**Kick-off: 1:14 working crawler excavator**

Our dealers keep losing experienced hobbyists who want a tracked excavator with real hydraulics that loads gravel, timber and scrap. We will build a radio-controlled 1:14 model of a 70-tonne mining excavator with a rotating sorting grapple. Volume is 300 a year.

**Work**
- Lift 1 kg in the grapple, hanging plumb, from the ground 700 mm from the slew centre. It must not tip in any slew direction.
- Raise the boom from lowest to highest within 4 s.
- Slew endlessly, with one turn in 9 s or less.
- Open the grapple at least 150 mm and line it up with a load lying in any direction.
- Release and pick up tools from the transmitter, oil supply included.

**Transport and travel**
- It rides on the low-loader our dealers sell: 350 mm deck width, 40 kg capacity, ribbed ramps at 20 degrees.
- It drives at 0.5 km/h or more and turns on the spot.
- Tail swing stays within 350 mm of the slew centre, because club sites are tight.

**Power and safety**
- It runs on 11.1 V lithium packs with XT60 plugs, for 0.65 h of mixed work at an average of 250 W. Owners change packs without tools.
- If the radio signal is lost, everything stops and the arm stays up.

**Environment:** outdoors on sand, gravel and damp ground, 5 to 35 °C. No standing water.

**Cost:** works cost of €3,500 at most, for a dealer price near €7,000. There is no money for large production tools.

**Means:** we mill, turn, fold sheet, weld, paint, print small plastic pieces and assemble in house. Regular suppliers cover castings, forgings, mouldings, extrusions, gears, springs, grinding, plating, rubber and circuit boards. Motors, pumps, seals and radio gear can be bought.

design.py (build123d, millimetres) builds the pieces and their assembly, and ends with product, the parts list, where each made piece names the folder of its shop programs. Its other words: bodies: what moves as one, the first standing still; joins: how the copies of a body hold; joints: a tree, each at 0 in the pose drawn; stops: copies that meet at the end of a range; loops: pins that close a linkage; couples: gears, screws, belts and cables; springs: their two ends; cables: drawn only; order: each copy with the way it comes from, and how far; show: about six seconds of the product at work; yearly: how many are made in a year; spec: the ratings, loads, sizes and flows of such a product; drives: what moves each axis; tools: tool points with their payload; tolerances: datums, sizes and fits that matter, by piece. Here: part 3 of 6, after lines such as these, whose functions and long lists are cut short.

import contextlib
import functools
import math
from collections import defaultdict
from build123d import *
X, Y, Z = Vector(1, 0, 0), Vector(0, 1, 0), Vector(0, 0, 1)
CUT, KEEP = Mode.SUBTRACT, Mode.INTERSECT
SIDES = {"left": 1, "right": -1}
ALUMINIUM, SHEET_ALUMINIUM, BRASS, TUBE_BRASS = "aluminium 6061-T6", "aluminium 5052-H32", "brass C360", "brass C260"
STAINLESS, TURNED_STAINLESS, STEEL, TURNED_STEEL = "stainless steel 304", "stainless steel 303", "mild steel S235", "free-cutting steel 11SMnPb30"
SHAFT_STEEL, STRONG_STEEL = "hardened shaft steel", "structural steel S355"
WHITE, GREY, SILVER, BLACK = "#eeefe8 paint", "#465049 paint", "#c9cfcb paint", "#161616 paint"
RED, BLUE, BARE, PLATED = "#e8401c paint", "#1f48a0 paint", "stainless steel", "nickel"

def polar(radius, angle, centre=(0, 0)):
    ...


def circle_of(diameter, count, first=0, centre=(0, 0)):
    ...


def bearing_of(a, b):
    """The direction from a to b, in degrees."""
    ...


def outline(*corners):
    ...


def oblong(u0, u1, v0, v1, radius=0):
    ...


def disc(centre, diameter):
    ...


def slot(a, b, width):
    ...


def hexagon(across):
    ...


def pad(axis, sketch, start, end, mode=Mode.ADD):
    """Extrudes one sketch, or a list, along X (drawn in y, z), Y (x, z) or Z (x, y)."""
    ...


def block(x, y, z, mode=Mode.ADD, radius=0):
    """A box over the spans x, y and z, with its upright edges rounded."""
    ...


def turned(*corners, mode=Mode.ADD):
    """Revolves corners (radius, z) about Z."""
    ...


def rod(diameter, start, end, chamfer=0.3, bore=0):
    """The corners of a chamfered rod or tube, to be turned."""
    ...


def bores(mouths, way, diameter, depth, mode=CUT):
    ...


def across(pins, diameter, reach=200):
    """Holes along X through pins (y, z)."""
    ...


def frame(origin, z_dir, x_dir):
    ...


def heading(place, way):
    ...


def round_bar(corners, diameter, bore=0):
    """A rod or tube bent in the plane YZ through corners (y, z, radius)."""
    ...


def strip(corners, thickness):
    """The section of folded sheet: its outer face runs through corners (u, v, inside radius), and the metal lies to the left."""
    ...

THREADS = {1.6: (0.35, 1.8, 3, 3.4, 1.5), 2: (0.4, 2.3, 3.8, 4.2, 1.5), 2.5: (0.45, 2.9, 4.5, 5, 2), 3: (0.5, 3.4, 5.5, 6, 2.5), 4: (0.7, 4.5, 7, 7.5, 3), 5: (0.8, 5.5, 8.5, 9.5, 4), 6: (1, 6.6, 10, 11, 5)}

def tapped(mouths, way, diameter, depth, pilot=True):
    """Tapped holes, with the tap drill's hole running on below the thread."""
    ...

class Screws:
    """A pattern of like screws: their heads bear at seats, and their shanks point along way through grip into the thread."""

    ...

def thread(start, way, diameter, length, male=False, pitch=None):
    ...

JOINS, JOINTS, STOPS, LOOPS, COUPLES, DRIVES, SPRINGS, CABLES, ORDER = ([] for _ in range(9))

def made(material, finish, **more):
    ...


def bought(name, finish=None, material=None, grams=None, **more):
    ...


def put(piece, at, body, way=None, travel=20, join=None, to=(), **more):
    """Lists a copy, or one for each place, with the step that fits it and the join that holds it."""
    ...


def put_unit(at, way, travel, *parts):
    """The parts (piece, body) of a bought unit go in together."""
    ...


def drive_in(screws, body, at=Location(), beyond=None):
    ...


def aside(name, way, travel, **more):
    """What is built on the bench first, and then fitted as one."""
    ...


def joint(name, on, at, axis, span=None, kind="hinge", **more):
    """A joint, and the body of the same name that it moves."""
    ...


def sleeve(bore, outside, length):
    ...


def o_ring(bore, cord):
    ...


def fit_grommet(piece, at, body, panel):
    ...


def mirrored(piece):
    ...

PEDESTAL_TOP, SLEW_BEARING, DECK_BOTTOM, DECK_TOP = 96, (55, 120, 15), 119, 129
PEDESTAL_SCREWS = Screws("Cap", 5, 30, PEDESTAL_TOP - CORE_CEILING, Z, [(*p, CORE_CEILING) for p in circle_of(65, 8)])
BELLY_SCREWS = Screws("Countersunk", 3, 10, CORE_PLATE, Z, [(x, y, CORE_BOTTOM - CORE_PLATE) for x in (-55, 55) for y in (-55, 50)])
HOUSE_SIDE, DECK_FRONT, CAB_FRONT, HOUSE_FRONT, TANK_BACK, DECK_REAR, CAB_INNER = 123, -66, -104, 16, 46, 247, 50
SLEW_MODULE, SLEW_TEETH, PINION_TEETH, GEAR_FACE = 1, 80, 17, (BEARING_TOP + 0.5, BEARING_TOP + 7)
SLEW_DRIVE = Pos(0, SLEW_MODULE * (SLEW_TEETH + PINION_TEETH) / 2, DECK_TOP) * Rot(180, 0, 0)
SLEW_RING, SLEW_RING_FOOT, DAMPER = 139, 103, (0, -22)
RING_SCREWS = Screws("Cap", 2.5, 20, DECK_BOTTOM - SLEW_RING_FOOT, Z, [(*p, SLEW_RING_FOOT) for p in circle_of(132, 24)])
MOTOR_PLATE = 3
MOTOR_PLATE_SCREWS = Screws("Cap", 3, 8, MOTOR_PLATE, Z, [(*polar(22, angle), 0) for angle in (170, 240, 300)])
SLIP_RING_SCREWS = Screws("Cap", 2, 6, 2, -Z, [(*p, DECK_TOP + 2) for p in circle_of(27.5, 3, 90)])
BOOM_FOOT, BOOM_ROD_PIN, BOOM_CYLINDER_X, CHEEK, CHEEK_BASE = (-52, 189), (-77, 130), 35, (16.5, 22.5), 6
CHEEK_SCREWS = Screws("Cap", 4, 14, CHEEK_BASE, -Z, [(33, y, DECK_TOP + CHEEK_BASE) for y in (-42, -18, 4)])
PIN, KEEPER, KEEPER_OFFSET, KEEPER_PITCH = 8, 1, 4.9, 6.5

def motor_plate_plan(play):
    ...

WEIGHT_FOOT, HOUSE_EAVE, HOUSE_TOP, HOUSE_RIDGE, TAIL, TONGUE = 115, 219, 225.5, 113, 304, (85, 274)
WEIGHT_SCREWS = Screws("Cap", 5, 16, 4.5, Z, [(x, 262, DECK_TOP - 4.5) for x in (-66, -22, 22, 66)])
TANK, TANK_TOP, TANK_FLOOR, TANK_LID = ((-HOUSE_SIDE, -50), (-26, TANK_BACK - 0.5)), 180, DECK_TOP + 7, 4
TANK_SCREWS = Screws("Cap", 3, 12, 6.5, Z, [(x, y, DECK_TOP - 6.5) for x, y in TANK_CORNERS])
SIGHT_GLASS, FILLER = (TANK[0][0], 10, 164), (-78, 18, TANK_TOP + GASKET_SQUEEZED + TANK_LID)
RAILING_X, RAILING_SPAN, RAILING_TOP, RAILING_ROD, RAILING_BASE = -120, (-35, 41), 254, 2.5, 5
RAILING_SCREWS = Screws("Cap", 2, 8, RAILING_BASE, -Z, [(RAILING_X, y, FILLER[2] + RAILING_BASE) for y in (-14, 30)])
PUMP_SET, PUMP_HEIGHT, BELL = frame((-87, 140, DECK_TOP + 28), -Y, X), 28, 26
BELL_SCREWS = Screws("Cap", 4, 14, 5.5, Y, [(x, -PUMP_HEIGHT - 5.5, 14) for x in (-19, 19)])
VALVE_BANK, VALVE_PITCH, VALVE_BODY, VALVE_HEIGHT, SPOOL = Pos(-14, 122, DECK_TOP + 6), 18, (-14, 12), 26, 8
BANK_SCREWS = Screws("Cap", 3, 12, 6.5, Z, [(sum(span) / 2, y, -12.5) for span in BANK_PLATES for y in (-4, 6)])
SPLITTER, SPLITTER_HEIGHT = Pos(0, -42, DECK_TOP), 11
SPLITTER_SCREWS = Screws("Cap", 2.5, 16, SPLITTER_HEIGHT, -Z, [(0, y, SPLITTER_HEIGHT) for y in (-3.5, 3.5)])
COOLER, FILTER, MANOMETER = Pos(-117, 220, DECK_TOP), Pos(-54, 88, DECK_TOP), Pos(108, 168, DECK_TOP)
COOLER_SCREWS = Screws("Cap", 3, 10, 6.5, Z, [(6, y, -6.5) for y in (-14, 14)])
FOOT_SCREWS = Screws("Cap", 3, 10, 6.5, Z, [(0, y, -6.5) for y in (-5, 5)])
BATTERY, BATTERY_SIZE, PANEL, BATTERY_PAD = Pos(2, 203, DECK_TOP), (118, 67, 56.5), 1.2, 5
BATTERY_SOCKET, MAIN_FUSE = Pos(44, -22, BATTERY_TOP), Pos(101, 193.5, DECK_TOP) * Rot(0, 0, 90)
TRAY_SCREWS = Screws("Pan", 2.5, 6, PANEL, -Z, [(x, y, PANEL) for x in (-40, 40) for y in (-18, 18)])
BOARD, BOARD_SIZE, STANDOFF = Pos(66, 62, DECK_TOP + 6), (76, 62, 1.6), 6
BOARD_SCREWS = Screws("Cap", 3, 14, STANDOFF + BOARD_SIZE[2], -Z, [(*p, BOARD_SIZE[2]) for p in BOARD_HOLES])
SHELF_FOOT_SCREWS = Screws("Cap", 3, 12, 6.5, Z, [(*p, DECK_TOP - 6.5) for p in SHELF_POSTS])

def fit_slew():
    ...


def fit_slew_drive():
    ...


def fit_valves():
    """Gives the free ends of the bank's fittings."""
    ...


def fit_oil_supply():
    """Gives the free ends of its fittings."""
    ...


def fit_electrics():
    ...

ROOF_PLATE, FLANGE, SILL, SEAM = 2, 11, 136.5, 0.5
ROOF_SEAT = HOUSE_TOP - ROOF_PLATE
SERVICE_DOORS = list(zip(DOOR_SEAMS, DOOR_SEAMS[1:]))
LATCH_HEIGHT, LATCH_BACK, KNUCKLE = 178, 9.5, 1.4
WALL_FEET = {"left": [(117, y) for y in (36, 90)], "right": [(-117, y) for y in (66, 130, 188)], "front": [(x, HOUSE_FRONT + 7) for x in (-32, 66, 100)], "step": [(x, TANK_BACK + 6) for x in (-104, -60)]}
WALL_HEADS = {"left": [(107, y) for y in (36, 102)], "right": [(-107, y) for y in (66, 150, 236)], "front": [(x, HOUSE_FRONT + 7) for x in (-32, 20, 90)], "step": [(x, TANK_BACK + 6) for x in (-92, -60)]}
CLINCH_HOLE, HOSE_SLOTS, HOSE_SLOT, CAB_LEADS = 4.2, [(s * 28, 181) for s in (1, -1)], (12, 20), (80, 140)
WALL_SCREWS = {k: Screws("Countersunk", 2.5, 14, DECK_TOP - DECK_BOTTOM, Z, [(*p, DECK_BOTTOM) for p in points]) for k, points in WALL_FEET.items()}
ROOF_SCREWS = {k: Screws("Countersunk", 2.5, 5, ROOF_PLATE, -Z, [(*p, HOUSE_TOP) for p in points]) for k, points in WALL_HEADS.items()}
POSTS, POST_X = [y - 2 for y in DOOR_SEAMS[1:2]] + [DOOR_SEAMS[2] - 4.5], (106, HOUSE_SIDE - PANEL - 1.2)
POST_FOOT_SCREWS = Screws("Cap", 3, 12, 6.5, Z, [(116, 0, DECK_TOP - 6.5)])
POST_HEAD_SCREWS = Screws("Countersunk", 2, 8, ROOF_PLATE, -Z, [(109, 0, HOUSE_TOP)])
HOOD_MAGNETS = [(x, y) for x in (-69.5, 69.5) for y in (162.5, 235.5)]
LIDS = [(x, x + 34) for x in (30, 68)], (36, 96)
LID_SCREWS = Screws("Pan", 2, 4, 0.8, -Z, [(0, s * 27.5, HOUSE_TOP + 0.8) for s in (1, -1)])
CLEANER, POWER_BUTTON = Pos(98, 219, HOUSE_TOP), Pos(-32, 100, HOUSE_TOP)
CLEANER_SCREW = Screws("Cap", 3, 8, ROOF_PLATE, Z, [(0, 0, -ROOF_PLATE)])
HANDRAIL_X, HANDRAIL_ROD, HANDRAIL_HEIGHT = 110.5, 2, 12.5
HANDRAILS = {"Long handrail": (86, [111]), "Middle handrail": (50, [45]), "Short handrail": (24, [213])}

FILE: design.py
@bought("MAGNET 5x2")
def make_hood_magnet():
    with BuildPart() as magnet:
        turned(*rod(5, 0, 2, 0.1))
    return magnet.part


@bought("latching push switch 12 mm, 36 V 2 A", "steel", "stainless steel", 9, threads=[thread((0, 0, 0), -Z, 12, 12, True, 0.75)])
def make_power_button():
    with BuildPart() as button:
        turned((0, -18), (6, -18), (6, 0), (7, 0), (7, 1.2), (4.5, 1.2), (4.5, 2), (0, 2))
    return button.part


@bought("switch nut M12x0.75", "steel", "stainless steel", threads=[thread((0, 0, 0), -Z, 12, 2.5, pitch=0.75)])
def make_button_nut():
    with BuildPart() as nut:
        pad(Z, hexagon(14), -2.5, 0)
        bores([(0, 0, 0)], -Z, 12, 3)
    return nut.part


@made(ALUMINIUM, BLACK)
def make_air_cleaner():
    with BuildPart() as cleaner:
        turned((0, 0), (3.5, 0), (3.5, 13.5), (10.5, 13.5), (10.5, 22), (9.3, 22), (9.3, 30.5), (2, 30.5), (2, 39), (0, 39))
        CLEANER_SCREW.tap()
    return cleaner.part


@made("acrylic", "clear")
def make_cleaner_bowl():
    return sleeve(14, 18, 6.5)


@made(ALUMINIUM, BLACK)
def make_cleaner_cap():
    with BuildPart() as cap:
        turned((2.025, 37), (10.3, 37), (10.3, 37.8), (6, 40.5, 12), (0, 40.5), (0, 39.3), (2.025, 39.3))
    return cap.part


def hoop(length, height, diameter, radius):
    with BuildPart() as part:
        round_bar([(0, 0), (0, height, radius), (length, height, radius), (length, 0)], diameter)
    return part.part


@made(STAINLESS, GREY)
def make_long_handrail():
    return hoop(HANDRAILS["Long handrail"][0], HANDRAIL_HEIGHT + ROOF_PLATE, HANDRAIL_ROD, 4)


@made(STAINLESS, GREY)
def make_middle_handrail():
    return hoop(HANDRAILS["Middle handrail"][0], HANDRAIL_HEIGHT + ROOF_PLATE, HANDRAIL_ROD, 4)


@made(STAINLESS, GREY)
def make_short_handrail():
    return hoop(HANDRAILS["Short handrail"][0], HANDRAIL_HEIGHT + ROOF_PLATE, HANDRAIL_ROD, 4)


RAILING_FOOT, RAILING_RUNGS = FILLER[2] + 0.5, (208, 225)


@made(BRASS, GREY)
def make_railing_foot():
    with BuildPart() as foot:
        block((RAILING_X - 2.5, RAILING_X + 2.5), (RAILING_SPAN[0] - 3, RAILING_SPAN[1] + 3), (FILLER[2], FILLER[2] + RAILING_BASE))
        bores([(RAILING_X, y, FILLER[2]) for y in RAILING_SPAN], Z, RAILING_ROD + 0.05, RAILING_BASE)
        RAILING_SCREWS.clear()
    return foot.part


@made(STAINLESS, GREY)
def make_railing():
    return hoop(RAILING_SPAN[1] - RAILING_SPAN[0], RAILING_TOP - RAILING_FOOT, RAILING_ROD, 5)


@made(STAINLESS, GREY)
def make_railing_rung():
    with BuildPart() as rung:
        turned(*rod(2, 0, RAILING_SPAN[1] - RAILING_SPAN[0] - RAILING_ROD, 0.2))
    return rung.part


TOOLBOX, TOOLBOX_RIM = ((-HOUSE_SIDE, TANK[0][1]), (DECK_FRONT - 2, TANK[1][0] - SEAM)), 154
TOOLBOX_SIDE = [(TOOLBOX[1][0], DECK_TOP), (TOOLBOX[1][1], DECK_TOP), (TOOLBOX[1][1], 180), (-48, 180), (-78, 174, 9), (TOOLBOX[1][0], DECK_TOP + 3)]
TOOLBOX_SCREWS = Screws("Cap", 3, 10, 3, -Z, [(x, -50, DECK_TOP + 3) for x in (-102, -71)])
TOOL_LID_SCREWS = Screws("Countersunk", 2, 30, 180 - TOOLBOX_RIM, -Z, [(x, -31, 180) for x in (-114, -57)])


@made(ALUMINIUM, WHITE)
def make_toolbox():
    (x0, x1), (y0, y1) = TOOLBOX
    with BuildPart() as box:
        pad(X, outline(*TOOLBOX_SIDE), x0, x1)
        block((x0 + 3, x1), (-90, 0), (TOOLBOX_RIM, 190), CUT)
        block((x0 + 11, x1 - 11), (y0 + 3, y1 - 9), (DECK_TOP + 3, 190), CUT, 5.5)
        TOOLBOX_SCREWS.clear()
        TOOL_LID_SCREWS.tap()
    return box.part


@made(ALUMINIUM, GREY)
def make_toolbox_lid():
    (x0, x1), (y0, y1) = TOOLBOX
    with BuildPart() as lid:
        pad(X, outline(*TOOLBOX_SIDE), x0 + 3.2, x1)
        block((x0, x1), (-90, 0), (DECK_TOP, TOOLBOX_RIM), CUT)
        block((x0 + 11, x1 - 11), (y0, y1 - 9), (TOOLBOX_RIM, 171), CUT, 5.5)
        TOOL_LID_SCREWS.clear()
    return lid.part


WALKWAY_EDGE, WALKWAY_TOP, WALKWAY_SHEET, WALKWAYS = 147, 136, 1.5, {"left": (-96, DECK_REAR), "right": (-80, DECK_REAR)}
WALKWAY_TABS = {"left": (-87, -30, 22, 80, 137, 194, 240), "right": (-56, 8, 80, 137, 194, 240)}
WALKWAY_SCREWS = {side: Screws("Pan", 2, 5, WALKWAY_SHEET, -X, [(HOUSE_SIDE + WALKWAY_SHEET, y + dy, 124) for y in tabs for dy in (-2.7, 2.7)]) for side, tabs in WALKWAY_TABS.items()}
GRAB_HOOPS, GRAB_WIDTH, GRAB_TOP, GRAB_X, MIRROR_POST = (-73, -37), 13, 198, 141, -48


def walkway(side):
    tabs, (start, end) = WALKWAY_TABS[side], WALKWAYS[side]
    with BuildPart() as part:
        pad(Y, strip([(WALKWAY_EDGE, 128), (WALKWAY_EDGE, WALKWAY_TOP, 1.2), (HOUSE_SIDE, WALKWAY_TOP, 1.2), (HOUSE_SIDE, 121)], WALKWAY_SHEET), start, end)
        edges = [start - 1, *(y + dy for y in tabs for dy in (-5.5, 5.5)), end + 1]
        pad(X, [oblong(a, b, 110, DECK_TOP - 0.5) for a, b in zip(edges[::2], edges[1::2])], HOUSE_SIDE, HOUSE_SIDE + WALKWAY_SHEET, CUT)
        pad(Z, [slot((130, y), (140, y), 2.5) for y in range(start + 10 + 60 * (side == "right"), end - 6, 9)], 134, 137, CUT)
        if side == "right":
            bores([(GRAB_X, y, 134) for y in (MIRROR_POST, *(y + dy for y in GRAB_HOOPS for dy in (0, GRAB_WIDTH)))], Z, HANDRAIL_ROD + 0.1, 3)
        WALKWAY_SCREWS[side].clear()
    return part.part


@made(STRONG_STEEL, GREY)
def make_left_walkway():
    return walkway("left")


@made(STRONG_STEEL, GREY)
def make_right_walkway():
    return mirrored(walkway("right"))


@made(STAINLESS, GREY)
def make_grab_hoop():
    return hoop(GRAB_WIDTH, GRAB_TOP - WALKWAY_TOP + 3, HANDRAIL_ROD, 4)


@made(STAINLESS, GREY)
def make_mirror_post():
    with BuildPart() as post:
        round_bar([(0, 0), (0, 50, 4), (-6, 58, 4), (-6, 74)], HANDRAIL_ROD)
    return post.part


@made("resin", "black plastic")
def make_mirror():
    """Its stem goes into the boss on its back, along z."""
    with BuildPart() as part:
        pad(Y, oblong(-6.5, 6.5, -10, 8, 2), 2.2, 4.6)
        pad(Y, disc((0, -1), 6), -2.2, 2.2)
        bores([(0, 0, 0)], -Z, HANDRAIL_ROD + 0.1, 6)
    return part.part


# ================================================================ CAB

CAB_FLOOR, CAB_BACK, CAB_SPLIT, CAB_WALL = 141, 14, (CAB_INNER + HOUSE_SIDE) / 2, 4
CAB_SIDE = [(-108, CAB_FLOOR), (CAB_BACK, CAB_FLOOR), (CAB_BACK, 225, 150), (6, 267.5, 8), (-60, 267, 400), (-104, 261, 6), (-107, 240, 100), (-114, 185, 200)]
WINDSCREEN = ((-104, 146), (-99, 254))
CAB_ROOM = [(*WINDSCREEN[0], 4.5), (10, 146, 4.5), (10, 222, 140), (2.5, 263, 5), (-60, 263, 390), (-98.8, 257.5, 4.5)]
DOORWAY = [(-96, 150, 2.2), (-33, 150, 2.2), (-33, 258.5, 2.2), (-87, 252, 4), (-95.5, 222, 80), (-98, 185, 150)]
QUARTER_LIGHT = [(-17, 188, 2.2), (4, 204, 20), (3, 253, 6), (-17, 257, 2.2)]
RIGHT_LIGHT = [(-94, 175, 3), (2, 195, 3), (0, 253, 5), (-89, 251, 5)]
REAR_LIGHT = (CAB_INNER + 10, HOUSE_SIDE - 10, 228, 252)
DOOR_HINGE, DOOR_SHEET, DOOR_RECESS, HINGE_HEIGHTS, LEAF = (HOUSE_SIDE + 0.2, -23), 1.5, 3, (163, 240.5), 0.8
CAB_DOOR = [(-21.5, CAB_FLOOR + 1), (57, CAB_FLOOR + 1, 2), (59.5, 185, 150), (55, 228, 80), (46, 254, 5), (-21.5, 260)]  # as it stands open
DOOR_LIGHT = [(-7, 186, 1), (53, 176, 1), (50, 218, 100), (39, 249, 3), (-7, 253.5, 1)]
CAB_SCREWS = Screws("Cap", 3, 22, CAB_FLOOR - DECK_BOTTOM - 3.5, Z, [(x, y, DECK_BOTTOM + 3.5) for x in (CAB_INNER + 26, HOUSE_SIDE - 12) for y in (-94, 3)])
GUARD_LUG_SCREWS = Screws("Countersunk", 2, 6, 2, -X, [(HOUSE_SIDE + 2, *p) for p in ((-102, 246), (-106.3, 153))])
ROOF_GUARD_LEGS, ROOF_GUARD_X = (-85, -40, -3), 29.5
ROOF_PADS = {y: z for y, z in zip(ROOF_GUARD_LEGS, (262.8, 266.7, 267))}
ROOF_GUARD_SCREWS = Screws("Cap", 2, 16, 12.5, -Z, [(CAB_SPLIT + s * ROOF_GUARD_X, y, z + 12.5) for y, z in ROOF_PADS.items() for s in (1, -1) if y != ROOF_GUARD_LEGS[2]])
CAB_MIRROR, BEACON = (-101, 216), (CAB_INNER + 6.5, 0, 283)
OTHER_SIDE = Pos(2 * CAB_SPLIT, 0, 0)


def cab_half(outer):
    """The cab's shell from its middle out to the side at x = outer."""
    s = math.copysign(1, outer - CAB_SPLIT)
    pad(X, outline(*CAB_SIDE), CAB_SPLIT, outer)
    pad(X, outline((-100, 250), (-100, 261.5), (-119, 260, 1.5), (-118, 254, 1.5), (-108, 250)), outer - s * 12.5, outer - s * 2)
    pad(X, outline(*CAB_ROOM), CAB_SPLIT, outer - s * (CAB_WALL + DOOR_RECESS * (s > 0) / 2), CUT)
    pad(Y, oblong(CAB_INNER + 7, HOUSE_SIDE - 7, 153, 248, 3.2), -120, -90, CUT)
    pad(Y, oblong(*REAR_LIGHT, 3.2), -5, 20, CUT)
    bores([(outer - s * 7.3, -120, 256.5)], Y, 4, 4)
    for y, z in ROOF_PADS.items():
        block((CAB_SPLIT + s * (ROOF_GUARD_X - 4.5), outer + s * 5), (y - 6, y + 6), (z, 270), CUT, 2.2)
    CAB_SCREWS.tap(through=5)
    ROOF_GUARD_SCREWS.tap(through=6)
    (GUARD_LUG_SCREWS if s > 0 else GUARD_LUG_SCREWS.mirrored().at(OTHER_SIDE)).tap()


def shut(corners):
    """The open door's outline, as it lies when shut."""
    return [(2 * DOOR_HINGE[1] - c[0], *c[1:]) for c in corners]

@made(ALUMINIUM, WHITE)
def make_cab_left_half():
    with BuildPart() as half:
        cab_half(HOUSE_SIDE)
        pad(X, [outline(*DOORWAY), outline(*QUARTER_LIGHT)], 110, 125, CUT)
        pad(X, outline((-21, 135), (-21, 260.7, 1.6), (-92.6, 254.5, 5.4), (-101.6, 228.2, 80), (-106.1, 185, 150), (-103.3, 135)), HOUSE_SIDE - DOOR_RECESS, 125, CUT)
        bores([(HOUSE_SIDE, CAB_MIRROR[0] - 6, CAB_MIRROR[1])], -X, HANDRAIL_ROD + 0.1, 4)
    return half.part


@made(ALUMINIUM, WHITE)
def make_cab_right_half():
    with BuildPart() as half:
        cab_half(CAB_INNER)
        pad(X, outline(*RIGHT_LIGHT), 45, 60, CUT)
        bores([(*DISPLAY_LEAD, CAB_FLOOR)], Z, 3, CAB_MAT - CAB_FLOOR)
    return half.part


@made(ALUMINIUM, WHITE)
def make_cab_base():
    with BuildPart() as base:
        pad(Z, outline((CAB_INNER, CAB_FRONT, 3), (HOUSE_SIDE, CAB_FRONT, 8), (HOUSE_SIDE, CAB_BACK), (CAB_INNER, CAB_BACK)), DECK_TOP, CAB_FLOOR)
        block((CAB_INNER + 6, HOUSE_SIDE - 6), (-86, -5), (DECK_TOP, CAB_FLOOR), CUT, 6.5)
        pad(Y, oblong(CAB_LEADS[0] - 4, CAB_LEADS[0] + 4, DECK_TOP + 7, CAB_FLOOR), -10, 20, CUT)
        CAB_SCREWS.clear()
    return base.part


DOOR_FACE = DOOR_HINGE[0] + 0.1


@made(SHEET_ALUMINIUM, WHITE)
def make_cab_door():
    with BuildPart() as door:
        pad(X, outline(*CAB_DOOR), DOOR_FACE, DOOR_FACE + DOOR_SHEET)
        pad(X, outline(*DOOR_LIGHT), 120, 130, CUT)
    return door.part


def pane(corners, start):
    with BuildPart() as part:
        pad(X, outline(*corners), start, start + 1)
    return part.part


@made("acrylic", "clear")
def make_door_glass():
    return pane([(-8.5, 184.5, 1), (54.5, 174.3, 1), (51.5, 218.3, 100), (40, 250.5, 3), (-8.5, 255, 1)], DOOR_FACE + DOOR_SHEET)


@made("acrylic", "clear")
def make_quarter_glass():
    return pane([(-19.5, 183, 1), (6.5, 202, 5), (6.5, 225), (3.5, 256, 2), (-19.5, 259.5, 1)], HOUSE_SIDE - CAB_WALL - DOOR_RECESS / 2 - 1)


@made("acrylic", "clear")
def make_side_glass():
    return pane([(-97, 172, 2), (5, 193, 2), (2.5, 256, 4), (-92, 254, 4)], CAB_INNER + CAB_WALL)


SCREEN_PLANE = frame((CAB_SPLIT, *WINDSCREEN[0]), Vector(0, *polar(1, bearing_of(WINDSCREEN[0], CAB_ROOM[-1]) - 90)), -X)
REAR_PLANE = frame((CAB_SPLIT, *CAB_ROOM[2][:2]), Vector(0, *polar(1, bearing_of(CAB_ROOM[2], CAB_ROOM[3]) + 90)), X)


@made("acrylic", "clear")
def make_windscreen():
    with BuildPart() as glass:
        block((-30.5, 30.5), (5, 105), (0, 1), radius=1)
    return glass.part


@made("acrylic", "clear")
def make_rear_glass():
    with BuildPart() as glass:
        block((-29, 29), (13, 34), (0, 1), radius=1)
    return glass.part


@made("resin", "#dfe8e2 plastic")
def make_door_lining():
    with BuildPart() as lining:
        pad(X, oblong(-5, 42, 151, 171, 1), DOOR_FACE + DOOR_SHEET, DOOR_FACE + DOOR_SHEET + 1)
        pad(X, [oblong(-3, 40, z, z + 7, 1) for z in (152.5, 162)], DOOR_FACE + DOOR_SHEET + 1, DOOR_FACE + DOOR_SHEET + 1.8)
    return lining.part


@made("resin", "black plastic")
def make_door_lock():
    face = DOOR_FACE + DOOR_SHEET
    with BuildPart() as lock:
        pad(X, oblong(43, 57, 151.5, 167.5, 1), face, face + 1.4)
        pad(X, oblong(43, 49.5, 152.5, 166.5, 1), face + 1.4, face + 5)
        pad(X, oblong(44.5, 48, 154.5, 164.5, 1), face + 2, face + 5, CUT)
    return lock.part


CAB_HINGE = "cranked miniature friction hinge 10 x 26, 5 N mm"


@bought(CAB_HINGE, "#b09a78 brass", "brass", 1)
def make_cab_hinge_post_leaf():
    seat = HOUSE_SIDE - DOOR_RECESS - DOOR_HINGE[0]
    with BuildPart() as leaf:
        block((seat, seat + LEAF), (-10, 0.4), (-5.2, 5.2))
        for span in ((-5.2, -2.1), (2.1, 5.2)):
            pad(Z, [disc((0, 0), 2.4), oblong(seat, 0, -0.4, 0.4)], *span)
    return leaf.part


@bought(CAB_HINGE, "#b09a78 brass", "brass", 1)
def make_cab_hinge_door_leaf():
    seat = DOOR_FACE + DOOR_SHEET - DOOR_HINGE[0]
    with BuildPart() as leaf:
        block((seat, seat + LEAF), (1.5, 14), (-5.2, 5.2))
        pad(Z, [disc((0, 0), 2.4), oblong(0, seat + LEAF, 0, 1.4), oblong(seat, seat + LEAF, 0, 2)], -2, 2)
    return leaf.part


SEAT_Y, CAB_MAT, DISPLAY_LEAD = -34, 146, (62.5, -81)


@made("resin", "black plastic")
def make_seat():
    with BuildPart() as seat:
        block((-11, 11), (-14, 12), (1.5, 19), radius=2)
        pad(X, outline((-24, 19, 3), (17, 19, 3), (24, 63, 4), (15, 65, 4), (8, 28, 3), (-24, 28, 4)), -15, 15)
        for s in (1, -1):
            pad(X, outline((6, 27), (17, 24), (23, 60, 3), (13, 62, 3), (4, 42, 8)), s * 12, s * 16)
            pad(X, oblong(-14, 18, 39, 43, 1.5), s * 16, s * 22)
        pad(X, outline((17, 62), (22, 62), (26, 81, 3), (17, 82, 3)), -9, 9)
    return seat.part


@made("resin", "#7f938f plastic")
def make_consoles():
    """Floor mat, both consoles with their joysticks, and the travel levers."""
    with BuildPart() as part:
        block((-28, 28), (-62, 30), (0, 1.5), radius=3)
        bores([(DISPLAY_LEAD[0] - CAB_SPLIT, DISPLAY_LEAD[1] - SEAT_Y, 0)], Z, 3, 2)
        for s in (1, -1):
            pad(X, outline((-18, 1), (22, 1), (22, 34, 2), (-36, 36, 2), (-32, 16, 25)), s * 17, s * 28)
            add([Solid.make_cone(3.5, 1.5, 7, Plane((s * 22.5, -27, 35))), Solid.make_cylinder(2.2, 11, Plane((s * 22.5, -27, 41), z_dir=(0, -0.2, 1)))])
            add(Solid.make_cylinder(1.1, 42, Plane((s * 3, -50, 0.8), z_dir=(0, 0.12, 1))))
            pad(X, outline((-58, 1), (-46, 1), (-46, 3), (-58, 8)), s * 6, s * 13)
    return part.part


@bought("cab display 0.9 inch for oil pressure, oil temperature and voltage, on its stalk", "black plastic", "ABS", 6)
def make_cab_display():
    with BuildPart() as display:
        block((-3.5, 6), (-4, 4), (0, 1.5), radius=1)
        block((-2, 2), (-2, 2), (0, 48), radius=1)
        block((-2, 15), (-2.5, 2.5), (48, 68), radius=1)
    return display.part


@made(STAINLESS, GREY)
def make_mirror_arm():
    with BuildPart() as arm:
        round_bar([(0, 0), (14, 0, 3), (14, 10)], HANDRAIL_ROD)
    return arm.part


GUARD_BARS, GUARD_RIB, GUARD_DEPTH, GUARD_ROD = 11, 2, 4, 1.5
GUARD_PITCH = (HOUSE_SIDE - CAB_INNER + GUARD_RIB) / (GUARD_BARS - 1)
GUARD_RODS = [(-123.3, 145), (-127.1, 180), (-121.1, 245)]


def guard_rib(top, extra=()):
    front = [(-125, 142), (-130, 186, 160), *top]
    with BuildPart() as rib:
        pad(X, outline(*front, *[(c[0] + GUARD_DEPTH, *c[1:]) for c in front[::-1]]), 0, GUARD_RIB)
        for lug in extra:
            pad(X, outline(*lug), 0, GUARD_RIB)
        across(GUARD_RODS, GUARD_ROD + 0.1)
        if extra:
            across([tuple(s)[1:] for s in GUARD_LUG_SCREWS.seats], THREADS[2][1])
    return rib.part


SHORT_RIB = [(-122.8, 248)]


@made(STAINLESS, GREY)
def make_tall_guard_rib():
    return guard_rib([(-123.1, 245.5), (-118, 268)])


@made(STAINLESS, GREY)
def make_short_guard_rib():
    return guard_rib(SHORT_RIB)


def side_rib(face):
    with BuildPart() as rib:
        add(guard_rib(SHORT_RIB, [[(-121.5, 232), (-113, 243, 6), (-98.5, 242.5, 2), (-98.5, 249.5, 2), (-120, 248)], [(-122, 142), (-110, 149), (-103.8, 149.5, 1), (-103.8, 156.5, 1), (-116, 154, 5), (-124, 160)]]))
        (GUARD_LUG_SCREWS.at(Pos(-HOUSE_SIDE, 0)) if face else GUARD_LUG_SCREWS.mirrored().at(Pos(HOUSE_SIDE + GUARD_RIB, 0))).clear()
    return rib.part


@made(STAINLESS, GREY)
def make_left_guard_rib():
    return side_rib(True)


@made(STAINLESS, GREY)
def make_right_guard_rib():
    return side_rib(False)


@made(STAINLESS, GREY)
def make_guard_rod():
    with BuildPart() as part:
        turned(*rod(GUARD_ROD, 0, HOUSE_SIDE - CAB_INNER + 2 * GUARD_RIB, 0.15))
    return part.part


ROOF_GUARD_LANDS = (273.7, 275.5, 277)
ROOF_GUARD, ROOF_GUARD_HALF = [(-130, 270), (-90, 273), (20, 277.5), (20, 283), (-60, 283, 300), (-130, 275)], 34.5


@made(ALUMINIUM, GREY)
def make_roof_guard():
    with BuildPart() as guard:
        pad(X, outline(*ROOF_GUARD), CAB_SPLIT - ROOF_GUARD_HALF, CAB_SPLIT + ROOF_GUARD_HALF)
        for s in (1, -1):
            for (y, z), land in zip(ROOF_PADS.items(), ROOF_GUARD_LANDS):
                block((CAB_SPLIT + s * (ROOF_GUARD_X - 8), CAB_SPLIT + s * 40), (y - 9, y + 9), (z, land), CUT, 2.2)
                block((CAB_SPLIT + s * (ROOF_GUARD_X - 3.5), CAB_SPLIT + s * ROOF_GUARD_HALF), (y - 4.5, y + 4.5), (z, land), radius=1)
        pad(Z, [slot((CAB_SPLIT - 23, y), (CAB_SPLIT + 23, y), 4.4) for y in range(-123, 15, 8)], 260, 290, CUT)
        ROOF_GUARD_SCREWS.clear(10)
        bores([BEACON], -Z, 3, 4.5)
    return guard.part


@bought("amber LED beacon 11 mm, 11.1 V 0.2 W", "#e08a10 plastic", "PC", 2)
def make_beacon():
    with BuildPart() as beacon:
        turned((0, -4), (1.45, -4), (1.45, 0), (4.5, 0), (4.5, 3.5), (5.6, 3.5), (5.6, 16.5, 1.5), (0, 16.5))
    return beacon.part


# A work lamp shines along z; two screws hold it by its back, and the cage is bonded over it.
LAMP, LAMP_SCREWS = (19, 11, 6), Screws("Cap", 1.6, 5, 1.5, -Z, [(x, 0, 1.5) for x in (-5.5, 5.5)])
DECK_LAMPS = [frame((104, CAB_FRONT, 125.5), -Y, X), frame((-110, DECK_FRONT - 2, 124.5), -Y, X)]


@made(ALUMINIUM, BLACK)
def make_lamp_housing():
    with BuildPart() as housing:
        block((-LAMP[0] / 2, LAMP[0] / 2), (-LAMP[1] / 2, LAMP[1] / 2), (0, LAMP[2]), radius=1)
        block((1 - LAMP[0] / 2, LAMP[0] / 2 - 1), (1 - LAMP[1] / 2, LAMP[1] / 2 - 1), (1.5, LAMP[2]), CUT, 1.6)
        block((1 - LAMP[0] / 2, -LAMP[0] / 2), (-1.1, 1.1), (1.5, LAMP[2]), CUT)
        LAMP_SCREWS.clear()
    return housing.part


@bought("white LED module 17 x 9, 11.1 V 0.4 W, with lens and leads", "#f2e9a0 plastic", "PC", 1)
def make_lamp_led():
    with BuildPart() as led:
        block((1.05 - LAMP[0] / 2, LAMP[0] / 2 - 1.05), (1.05 - LAMP[1] / 2, LAMP[1] / 2 - 1.05), (3.4, LAMP[2]), radius=1.6)
    return led.part


@made(STAINLESS, PLATED)
def make_lamp_cage():
    half, front = LAMP[0] / 2 + 0.5, LAMP[2] + 2.5
    with BuildPart() as cage:
        pad(X, strip([(LAMP[1] / 2 + 0.5, 1.5), (LAMP[1] / 2 + 0.5, front, 0.5), (-LAMP[1] / 2 - 0.5, front, 0.5), (-LAMP[1] / 2 - 0.5, 1.5)], 0.5), -half, half)
        pad(Z, [oblong(x - 1.4, x + 1.4, y - 1.05, y + 1.05) for x in (3.7 * k for k in range(-2, 3)) for y in (-2.9, 0, 2.9)], front - 1, front, CUT)
    return cage.part


def fit_lamp(at, body):
    out = heading(at, Z)
    housing = put("Lamp housing", at, body, out, 10)
    drive_in(LAMP_SCREWS, body, at)
    put("Lamp led", at, body, out, 6, "glue", housing)
    put("Lamp cage", at, body, out, 8, "glue", housing)


@made(ALUMINIUM, WHITE, threads=[thread((*DAMPER, DECK_TOP), -Z, 8, 10, pitch=1.25)])
def make_deck():
    tongue = CHEEK[0] - 0.3
    with BuildPart() as deck:
        pad(Z, outline((CAB_INNER, DECK_FRONT, 3.5), (CAB_INNER, CAB_FRONT, 3), (HOUSE_SIDE, CAB_FRONT, 8), (HOUSE_SIDE, DECK_REAR), (TONGUE[0], DECK_REAR, 0), (*TONGUE, 9), (-TONGUE[0], TONGUE[1], 9), (-TONGUE[0], DECK_REAR),
                       (-HOUSE_SIDE, DECK_REAR), (-HOUSE_SIDE, DECK_FRONT - 2), (TANK[0][1], DECK_FRONT - 2), (TANK[0][1] + 3, DECK_FRONT), (-tongue, DECK_FRONT), (-tongue, -72, 1), (tongue, -72, 1), (tongue, DECK_FRONT)), DECK_BOTTOM, DECK_TOP)
        bores([(0, 0, 110)], Z, 22.4, 30)
        extrude(SLEW_DRIVE * motor_plate_plan(0.05), MOTOR_PLATE, dir=-Z, mode=CUT)
        MOTOR_PLATE_SCREWS.at(SLEW_DRIVE).tap(through=DECK_TOP - DECK_BOTTOM - MOTOR_PLATE)
        bores([SLEW_DRIVE.position], -Z, SLEW_MODULE * (PINION_TEETH + 2) + 0.6, 30)
        bores([(*DAMPER, 110)], Z, 8, 30)
        for screws in (RING_SCREWS, SLIP_RING_SCREWS, CHEEK_SCREWS, CHEEK_SCREWS.mirrored(), TRAY_SCREWS.at(BATTERY), BOARD_SCREWS.at(BOARD), TOOLBOX_SCREWS, SPLITTER_SCREWS.at(SPLITTER)):
            screws.tap(through=0 if screws is RING_SCREWS else DECK_TOP - DECK_BOTTOM)
        for screws in (WALKWAY_SCREWS["left"], WALKWAY_SCREWS["right"].mirrored(), *(LAMP_SCREWS.at(at) for at in DECK_LAMPS)):
            screws.tap()
        for screws in (WEIGHT_SCREWS, TANK_SCREWS, BELL_SCREWS.at(PUMP_SET), BANK_SCREWS.at(VALVE_BANK), COOLER_SCREWS.at(COOLER), FOOT_SCREWS.at(FILTER), FOOT_SCREWS.at(MANOMETER),
                       SHELF_FOOT_SCREWS, CAB_SCREWS, *(POST_FOOT_SCREWS.at(Pos(0, y)) for y in POSTS)):
            screws.clear(8)
        for screws in WALL_SCREWS.values():
            screws.clear()
    return deck.part


def fit_walls(*keys):
    for key in keys:
        with aside(f"{key} wall", {"left": X, "right": -X}.get(key, Z), 15):
            wall = put(f"{key.capitalize()} wall", Location(), "slew")
            for seats, z, way in ((WALL_FEET[key], DECK_TOP + PANEL, Z), (WALL_HEADS[key], ROOF_SEAT - PANEL, -Z)):
                put("Clinch nut", [frame((*p, z), way, X) for p in seats], "slew", way, 3, "press", wall)
            if key == "front":
                for piece, (x, z) in (("Grommet", CAB_LEADS), *(("Hose slot trim", p) for p in HOSE_SLOTS)):
                    fit_grommet(piece, frame((x, HOUSE_FRONT + 1, z), -Y, X), "slew", wall)
        drive_in(WALL_SCREWS[key], "slew")


def fit_doors():
    for (front, back), y, piece in zip(SERVICE_DOORS, POSTS, ("Long service door", "Short service door")):
        name, hinge = piece.lower(), Pos(HOUSE_SIDE, back, 0)
        post = put("Door post", Pos(0, y), "slew", Z, 20)
        drive_in(POST_FOOT_SCREWS, "slew", Pos(0, y))
        with aside(name, X, 20):
            door = put(piece, Location(), name)
            put("Door latch", Pos(HOUSE_SIDE, front + LATCH_BACK, LATCH_HEIGHT), name, X, 5, "glue", door)
            fixed, moving = put_unit(hinge, Y, 10, ("Piano hinge post leaf", "slew"), ("Piano hinge door leaf", name))
        JOINS.extend([[fixed, post, "glue"], [moving, door, "glue"]])
        joint(name, "slew", hinge.position, Z, [0, 100], holds_by=[fixed, moving])


def fit_roof():
    with aside("roof", Z, 30):
        roof = put("House roof", Location(), "slew")
        magnets = put("Hood magnet", [Pos(*p, ROOF_SEAT) for p in HOOD_MAGNETS], "slew", Z, 5, "glue", roof)
        put("Power button", POWER_BUTTON, "slew", Z, 20)
        put("Button nut", POWER_BUTTON * Pos(0, 0, -ROOF_PLATE), "slew", -Z, 20)
        for piece, (_, starts) in HANDRAILS.items():
            put(piece, [Pos(HANDRAIL_X, y, ROOF_SEAT) for y in starts], "slew", Z, 5, "glue", roof)
        cleaner = put("Air cleaner", CLEANER, "slew", Z, 5)
        drive_in(CLEANER_SCREW, "slew", CLEANER)
        put("Cleaner bowl", CLEANER * Pos(0, 0, 30.5), "slew", Z, 10, "glue", cleaner)
        put("Cleaner cap", CLEANER, "slew", Z, 5, "glue", cleaner)
    for screws in (*ROOF_SCREWS.values(), *(POST_HEAD_SCREWS.at(Pos(0, y)) for y in POSTS)):
        drive_in(screws, "slew")
    for span in LIDS[0]:
        put("Radio lid", at := Pos(sum(span) / 2, sum(LIDS[1]) / 2), "slew", Z, 5)
        drive_in(LID_SCREWS, "slew", at)
    pack = put("Battery", BATTERY, "slew", Z, 100, "glue", "Battery pad-1")  # it clings by hook and loop, and lifts out for charging
    put("Battery plug", BATTERY * BATTERY_SOCKET, "slew", Z, 10, "press", pack)  # its sprung pins grip, and it pulls out by hand
    with aside("hood", Z, 20):
        hood = put("Engine hood", Location(), "slew")
        upper = put("Hood magnet", [Pos(*p, HOUSE_TOP) for p in HOOD_MAGNETS], "slew", -Z, 5, "glue", hood)
    JOINS.extend([a, b, "magnet"] for a, b in zip(upper, magnets))


def fit_cab():
    inside = Pos(CAB_SPLIT, SEAT_Y, CAB_MAT)
    put("Cab base", Location(), "slew", Z, 20)
    with aside("cab", Z, 20):
        right = put("Cab right half", Location(), "slew")
        put("Side glass", Location(), "slew", X, 40, "glue", right)
        put("Windscreen", SCREEN_PLANE, "slew", X, 70, "glue", right)
        put("Rear glass", REAR_PLANE, "slew", X, 70, "glue", right)
        with aside("cab interior", X, 70):
            mat = put("Consoles", inside, "slew")
            put("Seat", inside, "slew", Z, 60, "glue", mat)
            put("Cab display", inside * Pos(-24, -54, 1.5), "slew", Z, 10, "glue", mat)
        JOINS.append([mat, right, "glue"])
        with aside("cab left half", X, 45):
            left = put("Cab left half", Location(), "slew")
            put("Quarter glass", Location(), "slew", -X, 40, "glue", left)
        put("Roof guard", Location(), "slew", Z, 10)
        drive_in(ROOF_GUARD_SCREWS, "slew")
        put("Beacon", Pos(BEACON), "slew", Z, 6, "glue", "Roof guard-1")
        with aside("front guard", -Y, 35):
            rods = put("Guard rod", [frame((CAB_INNER - GUARD_RIB, *p), X, Y) for p in GUARD_RODS], "slew")
            for k in range(GUARD_BARS):
                piece = {0: "Right", 1: "Short", GUARD_BARS - 2: "Short", GUARD_BARS - 1: "Left"}.get(k, "Tall") + " guard rib"
                put(piece, Pos(CAB_INNER - GUARD_RIB + k * GUARD_PITCH, 0), "slew", X, 80, "solder", rods)
        drive_in(GUARD_LUG_SCREWS, "slew")
        drive_in(GUARD_LUG_SCREWS.mirrored(), "slew", OTHER_SIDE)
        with aside("cab door", X, 15):
            door = put("Cab door", Location(), "cab door")
            for piece in ("Door glass", "Door lining", "Door lock"):
                put(piece, Location(), "cab door", X, 5, "glue", door)
            for z in HINGE_HEIGHTS:
                fixed, moving = put_unit(Pos(*DOOR_HINGE, z), -Y, 16, ("Cab hinge post leaf", "slew"), ("Cab hinge door leaf", "cab door"))
                JOINS.extend([[fixed, left, "glue"], [moving, door, "glue"]])
        joint("cab door", "slew", (*DOOR_HINGE, HINGE_HEIGHTS[0]), Z, [-180, 0], holds_by=[fixed, moving])
        arm = put("Mirror arm", frame((HOUSE_SIDE - 4, CAB_MIRROR[0] - 6, CAB_MIRROR[1]), Z, -Y), "slew", X, 6, "glue", left)
        put("Mirror", Pos(HOUSE_SIDE + 10, CAB_MIRROR[0] - 6, CAB_MIRROR[1] + 10), "slew", Z, 8, "glue", arm)
    drive_in(CAB_SCREWS, "slew")


def fit_trim():
    put("Toolbox", Location(), "slew", Z, 20)
    drive_in(TOOLBOX_SCREWS, "slew")
    put("Toolbox lid", Location(), "slew", Z, 10)
    drive_in(TOOL_LID_SCREWS, "slew")
    with aside("railing", Z, 10):
        railing = put("Railing", Pos(RAILING_X, RAILING_SPAN[0], RAILING_FOOT), "slew")
        put("Railing rung", [frame((RAILING_X, RAILING_SPAN[0] + RAILING_ROD / 2, z), Y, X) for z in RAILING_RUNGS], "slew", X, 5, "solder", railing)
        put("Railing foot", Location(), "slew", -Z, 8, "solder", railing)
    drive_in(RAILING_SCREWS, "slew")
    put("Left walkway", Location(), "slew", X, 10)
    drive_in(WALKWAY_SCREWS["left"], "slew")
    with aside("right walkway", -X, 10):
        walk = put("Right walkway", Location(), "slew")
        put("Grab hoop", [Pos(-GRAB_X, y, WALKWAY_TOP - 3) for y in GRAB_HOOPS], "slew", Z, 5, "solder", walk)
        post = put("Mirror post", Pos(-GRAB_X, MIRROR_POST, WALKWAY_TOP - 3), "slew", Z, 5, "solder", walk)
        put("Mirror", Pos(-GRAB_X, MIRROR_POST - 6, WALKWAY_TOP + 71) * Rot(0, 0, -40), "slew", Z, 8, "glue", post)
    drive_in(WALKWAY_SCREWS["right"].mirrored(), "slew")
    for at in DECK_LAMPS:
        fit_lamp(at, "slew")


def fit_upper_works():
    """The deck is fitted out on the bench, and lowered onto the pedestal."""
    put("Rotor sleeve", Pos(0, 0, PEDESTAL_TOP - 3), "chassis", Z, 10, "press", "Pedestal-1")
    with aside("upper works", Z, 30):
        put("Deck", Location(), "slew")
        fit_slew_drive()
        for side, s in SIDES.items():
            with aside(f"{side} cheek", Z, 20):
                cheek = put(f"{side.capitalize()} boom cheek", Location(), "slew")
                put("Pivot bush", frame((s * CHEEK[0], *BOOM_FOOT), X * s, Y), "slew", X * s, 8, "press", cheek)
            drive_in(CHEEK_SCREWS.on(s), "slew")
        fit_walls("front", "step")
        ends = fit_valves() | fit_oil_supply()
        fit_electrics()
        fit_walls("left", "right")
        put("Counterweight", Location(), "slew", Y, 40)
        drive_in(WEIGHT_SCREWS, "slew")
        fit_doors()
        fit_cab()
        fit_slew()
        rotor = put_unit(Location(), Z, 40, ("Slip ring body", "slew"), ("Slip ring rotor", "chassis"))[1]
        drive_in(SLIP_RING_SCREWS, "slew")
        put("Slew damper", Pos(*DAMPER, GEAR_FACE[1]), "slew", Z, 14)
    JOINS.append([rotor, "Rotor sleeve-1", "press"])
    drive_in(PEDESTAL_SCREWS, "chassis")
    put("Belly plate", Location(), "chassis", -Z, 30)
    drive_in(BELLY_SCREWS, "chassis")
    return ends


# ================================================================ CYLINDERS
# A cylinder is drawn along z from its base pin, which lies along x; its rod guard is on the side of +y.

BORE, BARREL, COLLAR, ROD, ROD_STUD = 18, 21, 25, 10, 6
BASE_EYE, BASE_NECK, BASE_SHOULDER, BASE_END, ROD_EYE, EYE_SHANK, STUD_DEPTH = 16, 14, 26, 30, 12, 17, 8.6
COLLAR_LENGTH, COLLAR_SOCKET, GLAND_FLANGE, GLAND_SPIGOT, PISTON = 20, 4, 3, 10, 13
CYLINDERS = {"Boom": (158, 197), "Stick": (196, 222), "Tool": (153.5, 171)}  # base pin to gland face, and pin to pin when closed
SWINGS = {"Boom": ("boom", [-2.35, 109.5]), "Stick": ("stick", [-114.3, 5.3]), "Tool": ("tilt", [-5.7, 154.3])}  # degrees that the strokes give
BASE_PORT, COLLAR_PORT, PORT_BLOCK = (BARREL / 2 - 1, 20), (COLLAR / 2 - 0.9, -14.6), 6.5
GLAND_SCREWS = Screws("Cap", 1.6, 6, GLAND_FLANGE, -Z, [(*p, 0) for p in circle_of(21.5, 6, 30)])
RAIL_SEAT, RAIL_SHEET, RAIL_HALF, RAIL_SPAN, RAIL_PADS = 14, 1.5, 7, (24, 146), (28, 76, 124)
GUARD_FACE, GUARD_SHEET, GUARD_HALF, GUARD_OVERHANG, GUARD_LENGTHS = 19, 0.8, 9.5, 8, {"Boom": 174, "Tool": 148}
GUARD_SEAT, SHOE_LENGTH = GUARD_FACE - GUARD_SHEET, 10
RAIL_SCREW = Screws("Countersunk", 2, 4, RAIL_SHEET, -Y, [(0, RAIL_SEAT + RAIL_SHEET, 0)])
GUARD_SCREWS = Screws("Pan", 1.6, 3, GUARD_SHEET, -Y, [(x, GUARD_FACE, z) for x in (6.3, -6.3) for z in (-2.5, 2.5)])
PISTON_RINGS, GLAND_RINGS = (3, 7.5), (-9.5, -6.5)  # seal and wear band; bore seal and rod seal
LINK_PIN, OIL_PRESSURE = 6, 4  # MPa


def stroke(kind):
    return CYLINDERS[kind][0] - GLAND_FLANGE - GLAND_SPIGOT - BASE_END - PISTON


def ram_rating(bore, rod_diameter):
    """Newtons at the working pressure: pulling, and pushing."""
    return {"rated": round(OIL_PRESSURE * math.pi / 4 * (bore**2 - rod_diameter**2)), "peak": round(OIL_PRESSURE * math.pi / 4 * bore**2)}


def port_seat(seat, z, angle):
    return Rot(0, 0, angle) * frame((seat, 0, z), X, Z)


def cylinder_base(flats):
    """The first flat has the port."""
    seat, z = BASE_PORT
    with BuildPart() as base:
        turned((0, -BARREL / 2), (BARREL / 2, -BARREL / 2), (BARREL / 2, BASE_SHOULDER), (BORE / 2 - 0.03, BASE_SHOULDER), (BORE / 2 - 0.03, BASE_END - 0.4), (BORE / 2 - 0.43, BASE_END), (0, BASE_END))
        pad(X, outline((-12, 40), (-12, 0), (-10, 0), (-10, -10, 10), (10, -10, 10), (10, 0), (12, 0), (12, 40)), -12, 12, KEEP)
        for s in (1, -1):
            block((s * BASE_EYE / 2, s * 12), (-12, 12), (-12, BASE_NECK), CUT)
        for angle in flats:
            add(port_seat(seat, z, angle) * Solid.make_box(8.4, 20, 3, Plane((-4.2, -10, 0))), mode=CUT)
        add(port_seat(seat, z, flats[0]) * Solid.make_cylinder(0.75, seat, Plane.XY.offset(-seat)), mode=CUT)
        bores([(0, 0, BASE_END)], -Z, 4, BASE_END - z + 1.5)
        across([(0, 0)], PIN)
    return base.part


@made(BRASS, GREY)
def make_cylinder_base():
    return cylinder_base([-90])


@made(BRASS, GREY)
def make_tool_cylinder_base():
    return cylinder_base([180, 0])


def barrel(kind):
    with BuildPart() as tube:
        turned(*rod(BARREL, BASE_SHOULDER, CYLINDERS[kind][0] - COLLAR_LENGTH + COLLAR_SOCKET, 0.2, BORE))
    return tube.part


@made(TUBE_BRASS, GREY)
def make_boom_barrel():
    return barrel("Boom")


@made(TUBE_BRASS, GREY)
def make_stick_barrel():
    return barrel("Stick")


@made(TUBE_BRASS, GREY)
def make_tool_barrel():
    return barrel("Tool")


@made(BRASS, GREY)
def make_cylinder_collar():
    """Drawn from the gland's face, with its port toward +x."""
    start, socket, (seat, z) = -COLLAR_LENGTH, COLLAR_SOCKET - COLLAR_LENGTH, COLLAR_PORT
    with BuildPart() as collar:
        turned((BARREL / 2 + 0.03, start), (COLLAR / 2 - 0.6, start), (COLLAR / 2, start + 0.6), (COLLAR / 2, -GLAND_FLANGE), (BORE / 2 + 0.4, -GLAND_FLANGE), (BORE / 2, -GLAND_FLANGE - 0.7), (BORE / 2, socket), (BARREL / 2 + 0.03, socket))
        block((seat, 15), (-8, 8), (z - 4.2, z + 4.2), CUT)
        bores([(seat, 0, z)], -X, 1.5, 4)
        GLAND_SCREWS.tap()
    return collar.part


@made(BRASS, GREY)
def make_gland():
    end, spigot, bore, (outer, inner) = -GLAND_FLANGE - GLAND_SPIGOT, BORE / 2 - 0.03, ROD / 2 + 0.03, GLAND_RINGS
    with BuildPart() as gland:
        turned((bore, end), (spigot - 0.5, end), (spigot, end + 0.5), (spigot, outer - 1), (7.8, outer - 1), (7.8, outer + 1), (spigot, outer + 1), (spigot, -GLAND_FLANGE), (COLLAR / 2, -GLAND_FLANGE), (COLLAR / 2, -0.3),
               (COLLAR / 2 - 0.3, 0), (7, 0), (7, -2.5), (bore, -2.5), (bore, inner + 1), (6.2, inner + 1), (6.2, inner - 1), (bore, inner - 1))
        GLAND_SCREWS.clear()
    return gland.part


@made(BRASS, "brass", threads=[thread((0, 0, PISTON), -Z, ROD_STUD, STUD_DEPTH)])
def make_piston():
    """Its thread is blind, so that no oil passes along the stud."""
    r, (seal, guide) = BORE / 2 - 0.06, PISTON_RINGS
    with BuildPart() as piston:
        turned((0, 0), (r - 0.5, 0), (r, 0.5), (r, seal - 1), (7.8, seal - 1), (7.8, seal + 1), (r, seal + 1), (r, guide - 1.6), (7.5, guide - 1.6), (7.5, guide + 1.6), (r, guide + 1.6),
               (r, PISTON - 3), (7, PISTON - 3), (7, PISTON), (0, PISTON))
        tapped([(0, 0, PISTON)], -Z, ROD_STUD, STUD_DEPTH)
    return piston.part


@bought("ORING 15x1.5")
def make_bore_seal():
    return o_ring(15.3, 1.5)


@bought("ORING 10x1.5")
def make_rod_seal():
    return o_ring(9.7, 1.5)


@bought("split wear band 15 x 18 x 3", "#b58a5a plastic", "PTFE", flexible=True)
def make_wear_band():
    with BuildPart() as ring:
        add(sleeve(15, BORE - 0.02, 3))
        block((0, 10), (-0.3, 0.3), (0, 3), CUT)
    return ring.part


@bought("wiper ring 10 x 14 x 2.5", "black rubber", "rubber NBR")
def make_wiper():
    return sleeve(ROD, 14.1, 2.5)


def rod_length(kind):
    return CYLINDERS[kind][1] - EYE_SHANK - BASE_END - PISTON


def studs(length, diameter=ROD_STUD, reach=8):
    return [thread((0, 0, -2), -Z, diameter, reach - 2, True), thread((0, 0, length + 2), Z, diameter, reach - 2, True)]


def piston_rod(length, diameter=ROD, stud=ROD_STUD, reach=8):
    """Between its shoulders it runs from z = 0; each stud has a relief."""
    r, s, root = diameter / 2, stud / 2, stud / 2 - 0.75 * THREADS[stud][0]
    end = [(0, -reach), (root, -reach), (s, s - root - reach), (s, -2), (root, -2), (root, 0), (r - 0.3, 0), (r, 0.6)]
    with BuildPart() as part:
        turned(*end, *[(u, length - z) for u, z in end[::-1]])
    return part.part


@made(TURNED_STAINLESS, "polished stainless steel", threads=studs(rod_length("Boom")))
def make_boom_rod():
    return piston_rod(rod_length("Boom"))


@made(TURNED_STAINLESS, "polished stainless steel", threads=studs(rod_length("Stick")))
def make_stick_rod():
    return piston_rod(rod_length("Stick"))


@made(TURNED_STAINLESS, "polished stainless steel", threads=studs(rod_length("Tool")))
def make_tool_rod():
    return piston_rod(rod_length("Tool"))


EYE_THREAD = [thread((0, 0, -EYE_SHANK), Z, ROD_STUD, STUD_DEPTH)]


def rod_eye(guarded):
    with BuildPart() as eye:
        pad(X, [disc((0, 0), 15), oblong(-6, 6, -EYE_SHANK, 0)], -ROD_EYE / 2, ROD_EYE / 2)
        if guarded:
            pad(X, oblong(0, 12, -5, 5), -ROD_EYE / 2, ROD_EYE / 2)
            block((GUARD_SHEET + 0.7 - GUARD_HALF, GUARD_HALF - GUARD_SHEET - 0.7), (11.5, GUARD_SEAT), (-5, 5))
            GUARD_SCREWS.tap()
        across([(0, 0)], PIN)
        tapped([(0, 0, -EYE_SHANK)], Z, ROD_STUD, STUD_DEPTH)
    return eye.part


@made(BRASS, GREY, threads=EYE_THREAD)
def make_rod_eye():
    return rod_eye(False)


@made(BRASS, GREY, threads=EYE_THREAD)
def make_guarded_rod_eye():
    return rod_eye(True)


BLOCK_PORT = (4, 0, 4)


@made(BRASS, PLATED)
def make_port_block():
    """Soldered over a port; it turns the oil along the barrel."""
    with BuildPart() as part:
        block((-4, 4), (-PORT_BLOCK / 2, PORT_BLOCK / 2), (0, BLOCK_PORT[2] + 3))
        tapped([BLOCK_PORT], -X, 3, 3.5)
        bores([(0, 0, 0)], Z, 1.5, BLOCK_PORT[2])
    return part.part


PIPE, PIPE_BORE, PIPE_SOCKET = 3, 2, 3
RETURN_PIPE = COLLAR_PORT[0] + BLOCK_PORT[2]
RETURN_PORT = (4, 5.5, RETURN_PIPE - BASE_PORT[0])

@made(BRASS, PLATED)
def make_return_block():
    """Takes the pipe from the tool cylinder's rod end, and has the hose's port beside it."""
    with BuildPart() as part:
        block((-4, 4), (-3, 8.5), (0, RETURN_PORT[2] + 3))
        bores([(4, 0, RETURN_PORT[2])], -X, PIPE + 0.05, 6)
        tapped([RETURN_PORT], -X, 3, 4.2)
        for way in (Vector(0, 0, RETURN_PORT[2]), Vector(0, *RETURN_PORT[1:])):
            bores([Vector(-0.5, 0, 0) - way.normalized()], way, 1.5, way.length + 1)
    return part.part


@made(BRASS, PLATED)
def make_pipe_block():
    with BuildPart() as part:
        block((-4, 4), (-PORT_BLOCK / 2, PORT_BLOCK / 2), (0, BLOCK_PORT[2] + 3))
        bores([BLOCK_PORT], -X, PIPE + 0.05, 5.5)
        bores([(0, 0, 0)], Z, 1.5, BLOCK_PORT[2])
    return part.part


RETURN_SPAN = (BASE_PORT[1] + 1.5, CYLINDERS["Tool"][0] + COLLAR_PORT[1] - 1.5)


@made(TUBE_BRASS, PLATED)
def make_return_pipe():
    return sleeve(PIPE_BORE, PIPE, RETURN_SPAN[1] - RETURN_SPAN[0])


@made(BRASS, GREY)
def make_rail_pad():
    with BuildPart() as part:
        block((-3.5, 3.5), (8, RAIL_SEAT), (-4, 4))
        bores([(0, 0, -5)], Z, BARREL, 10)
        RAIL_SCREW.tap(through=5)
    return part.part


@made(STAINLESS, PLATED)
def make_guard_rail():
    with BuildPart() as rail:
        pad(Y, oblong(-RAIL_HALF, RAIL_HALF, *RAIL_SPAN, 0.5), RAIL_SEAT, RAIL_SEAT + RAIL_SHEET)
        pad(Y, [oblong(-4.5, 4.5, a + 4, b - 4, 0.8) for a, b in zip(RAIL_PADS, RAIL_PADS[1:])], 10, 20, CUT)
        for z in RAIL_PADS:
            RAIL_SCREW.at(Pos(0, 0, z)).clear()
    return rail.part


SHOE_SCREWS = Screws("Pan", 1.6, 3, GUARD_SHEET, -Y, GUARD_SCREWS.seats[:2])


@made(BRASS, "brass")
def make_guard_shoe():
    """Its groove runs on the rail's edge."""
    with BuildPart() as shoe:
        block((4.5, GUARD_HALF - GUARD_SHEET - 0.7), (RAIL_SEAT - 1.6, GUARD_SEAT), (-SHOE_LENGTH / 2, SHOE_LENGTH / 2))
        block((4, RAIL_HALF + 0.1), (RAIL_SEAT - 0.1, RAIL_SEAT + RAIL_SHEET + 0.1), (-6, 6), CUT)
        SHOE_SCREWS.tap(through=2.7)
    return shoe.part


def shoe_station(kind):
    return GUARD_OVERHANG - GUARD_LENGTHS[kind] + SHOE_LENGTH / 2 + 1


def rod_guard(kind):
    """Drawn from the rod's pin."""
    with BuildPart() as guard:
        pad(Z, strip([(GUARD_HALF, RAIL_SEAT - 0.5), (GUARD_HALF, GUARD_FACE, GUARD_SHEET), (-GUARD_HALF, GUARD_FACE, GUARD_SHEET), (-GUARD_HALF, RAIL_SEAT - 0.5)], GUARD_SHEET), GUARD_OVERHANG - GUARD_LENGTHS[kind], GUARD_OVERHANG)
        for z in (0, shoe_station(kind)):
            GUARD_SCREWS.at(Pos(0, 0, z)).clear()
    return guard.part


@made(STAINLESS, "#c9c4b2 steel")
def make_boom_rod_guard():
    return rod_guard("Boom")


@made(STAINLESS, "#c9c4b2 steel")
def make_tool_rod_guard():
    return rod_guard("Tool")


def held_by_oil(name, span, tube, piston, stops):
    """The ends of a cylinder's stroke are its joint's stops."""
    hinge = next(j for j in JOINTS if j["name"] == name)
    if "holds_by" not in hinge:
        hinge.update(range=span, holds_by=[tube, piston])  # it is held by the oil that the shut valve traps between them
        STOPS.extend({"joint": name, "at": end, "between": [piston, stop]} for end, stop in zip(span, stops))
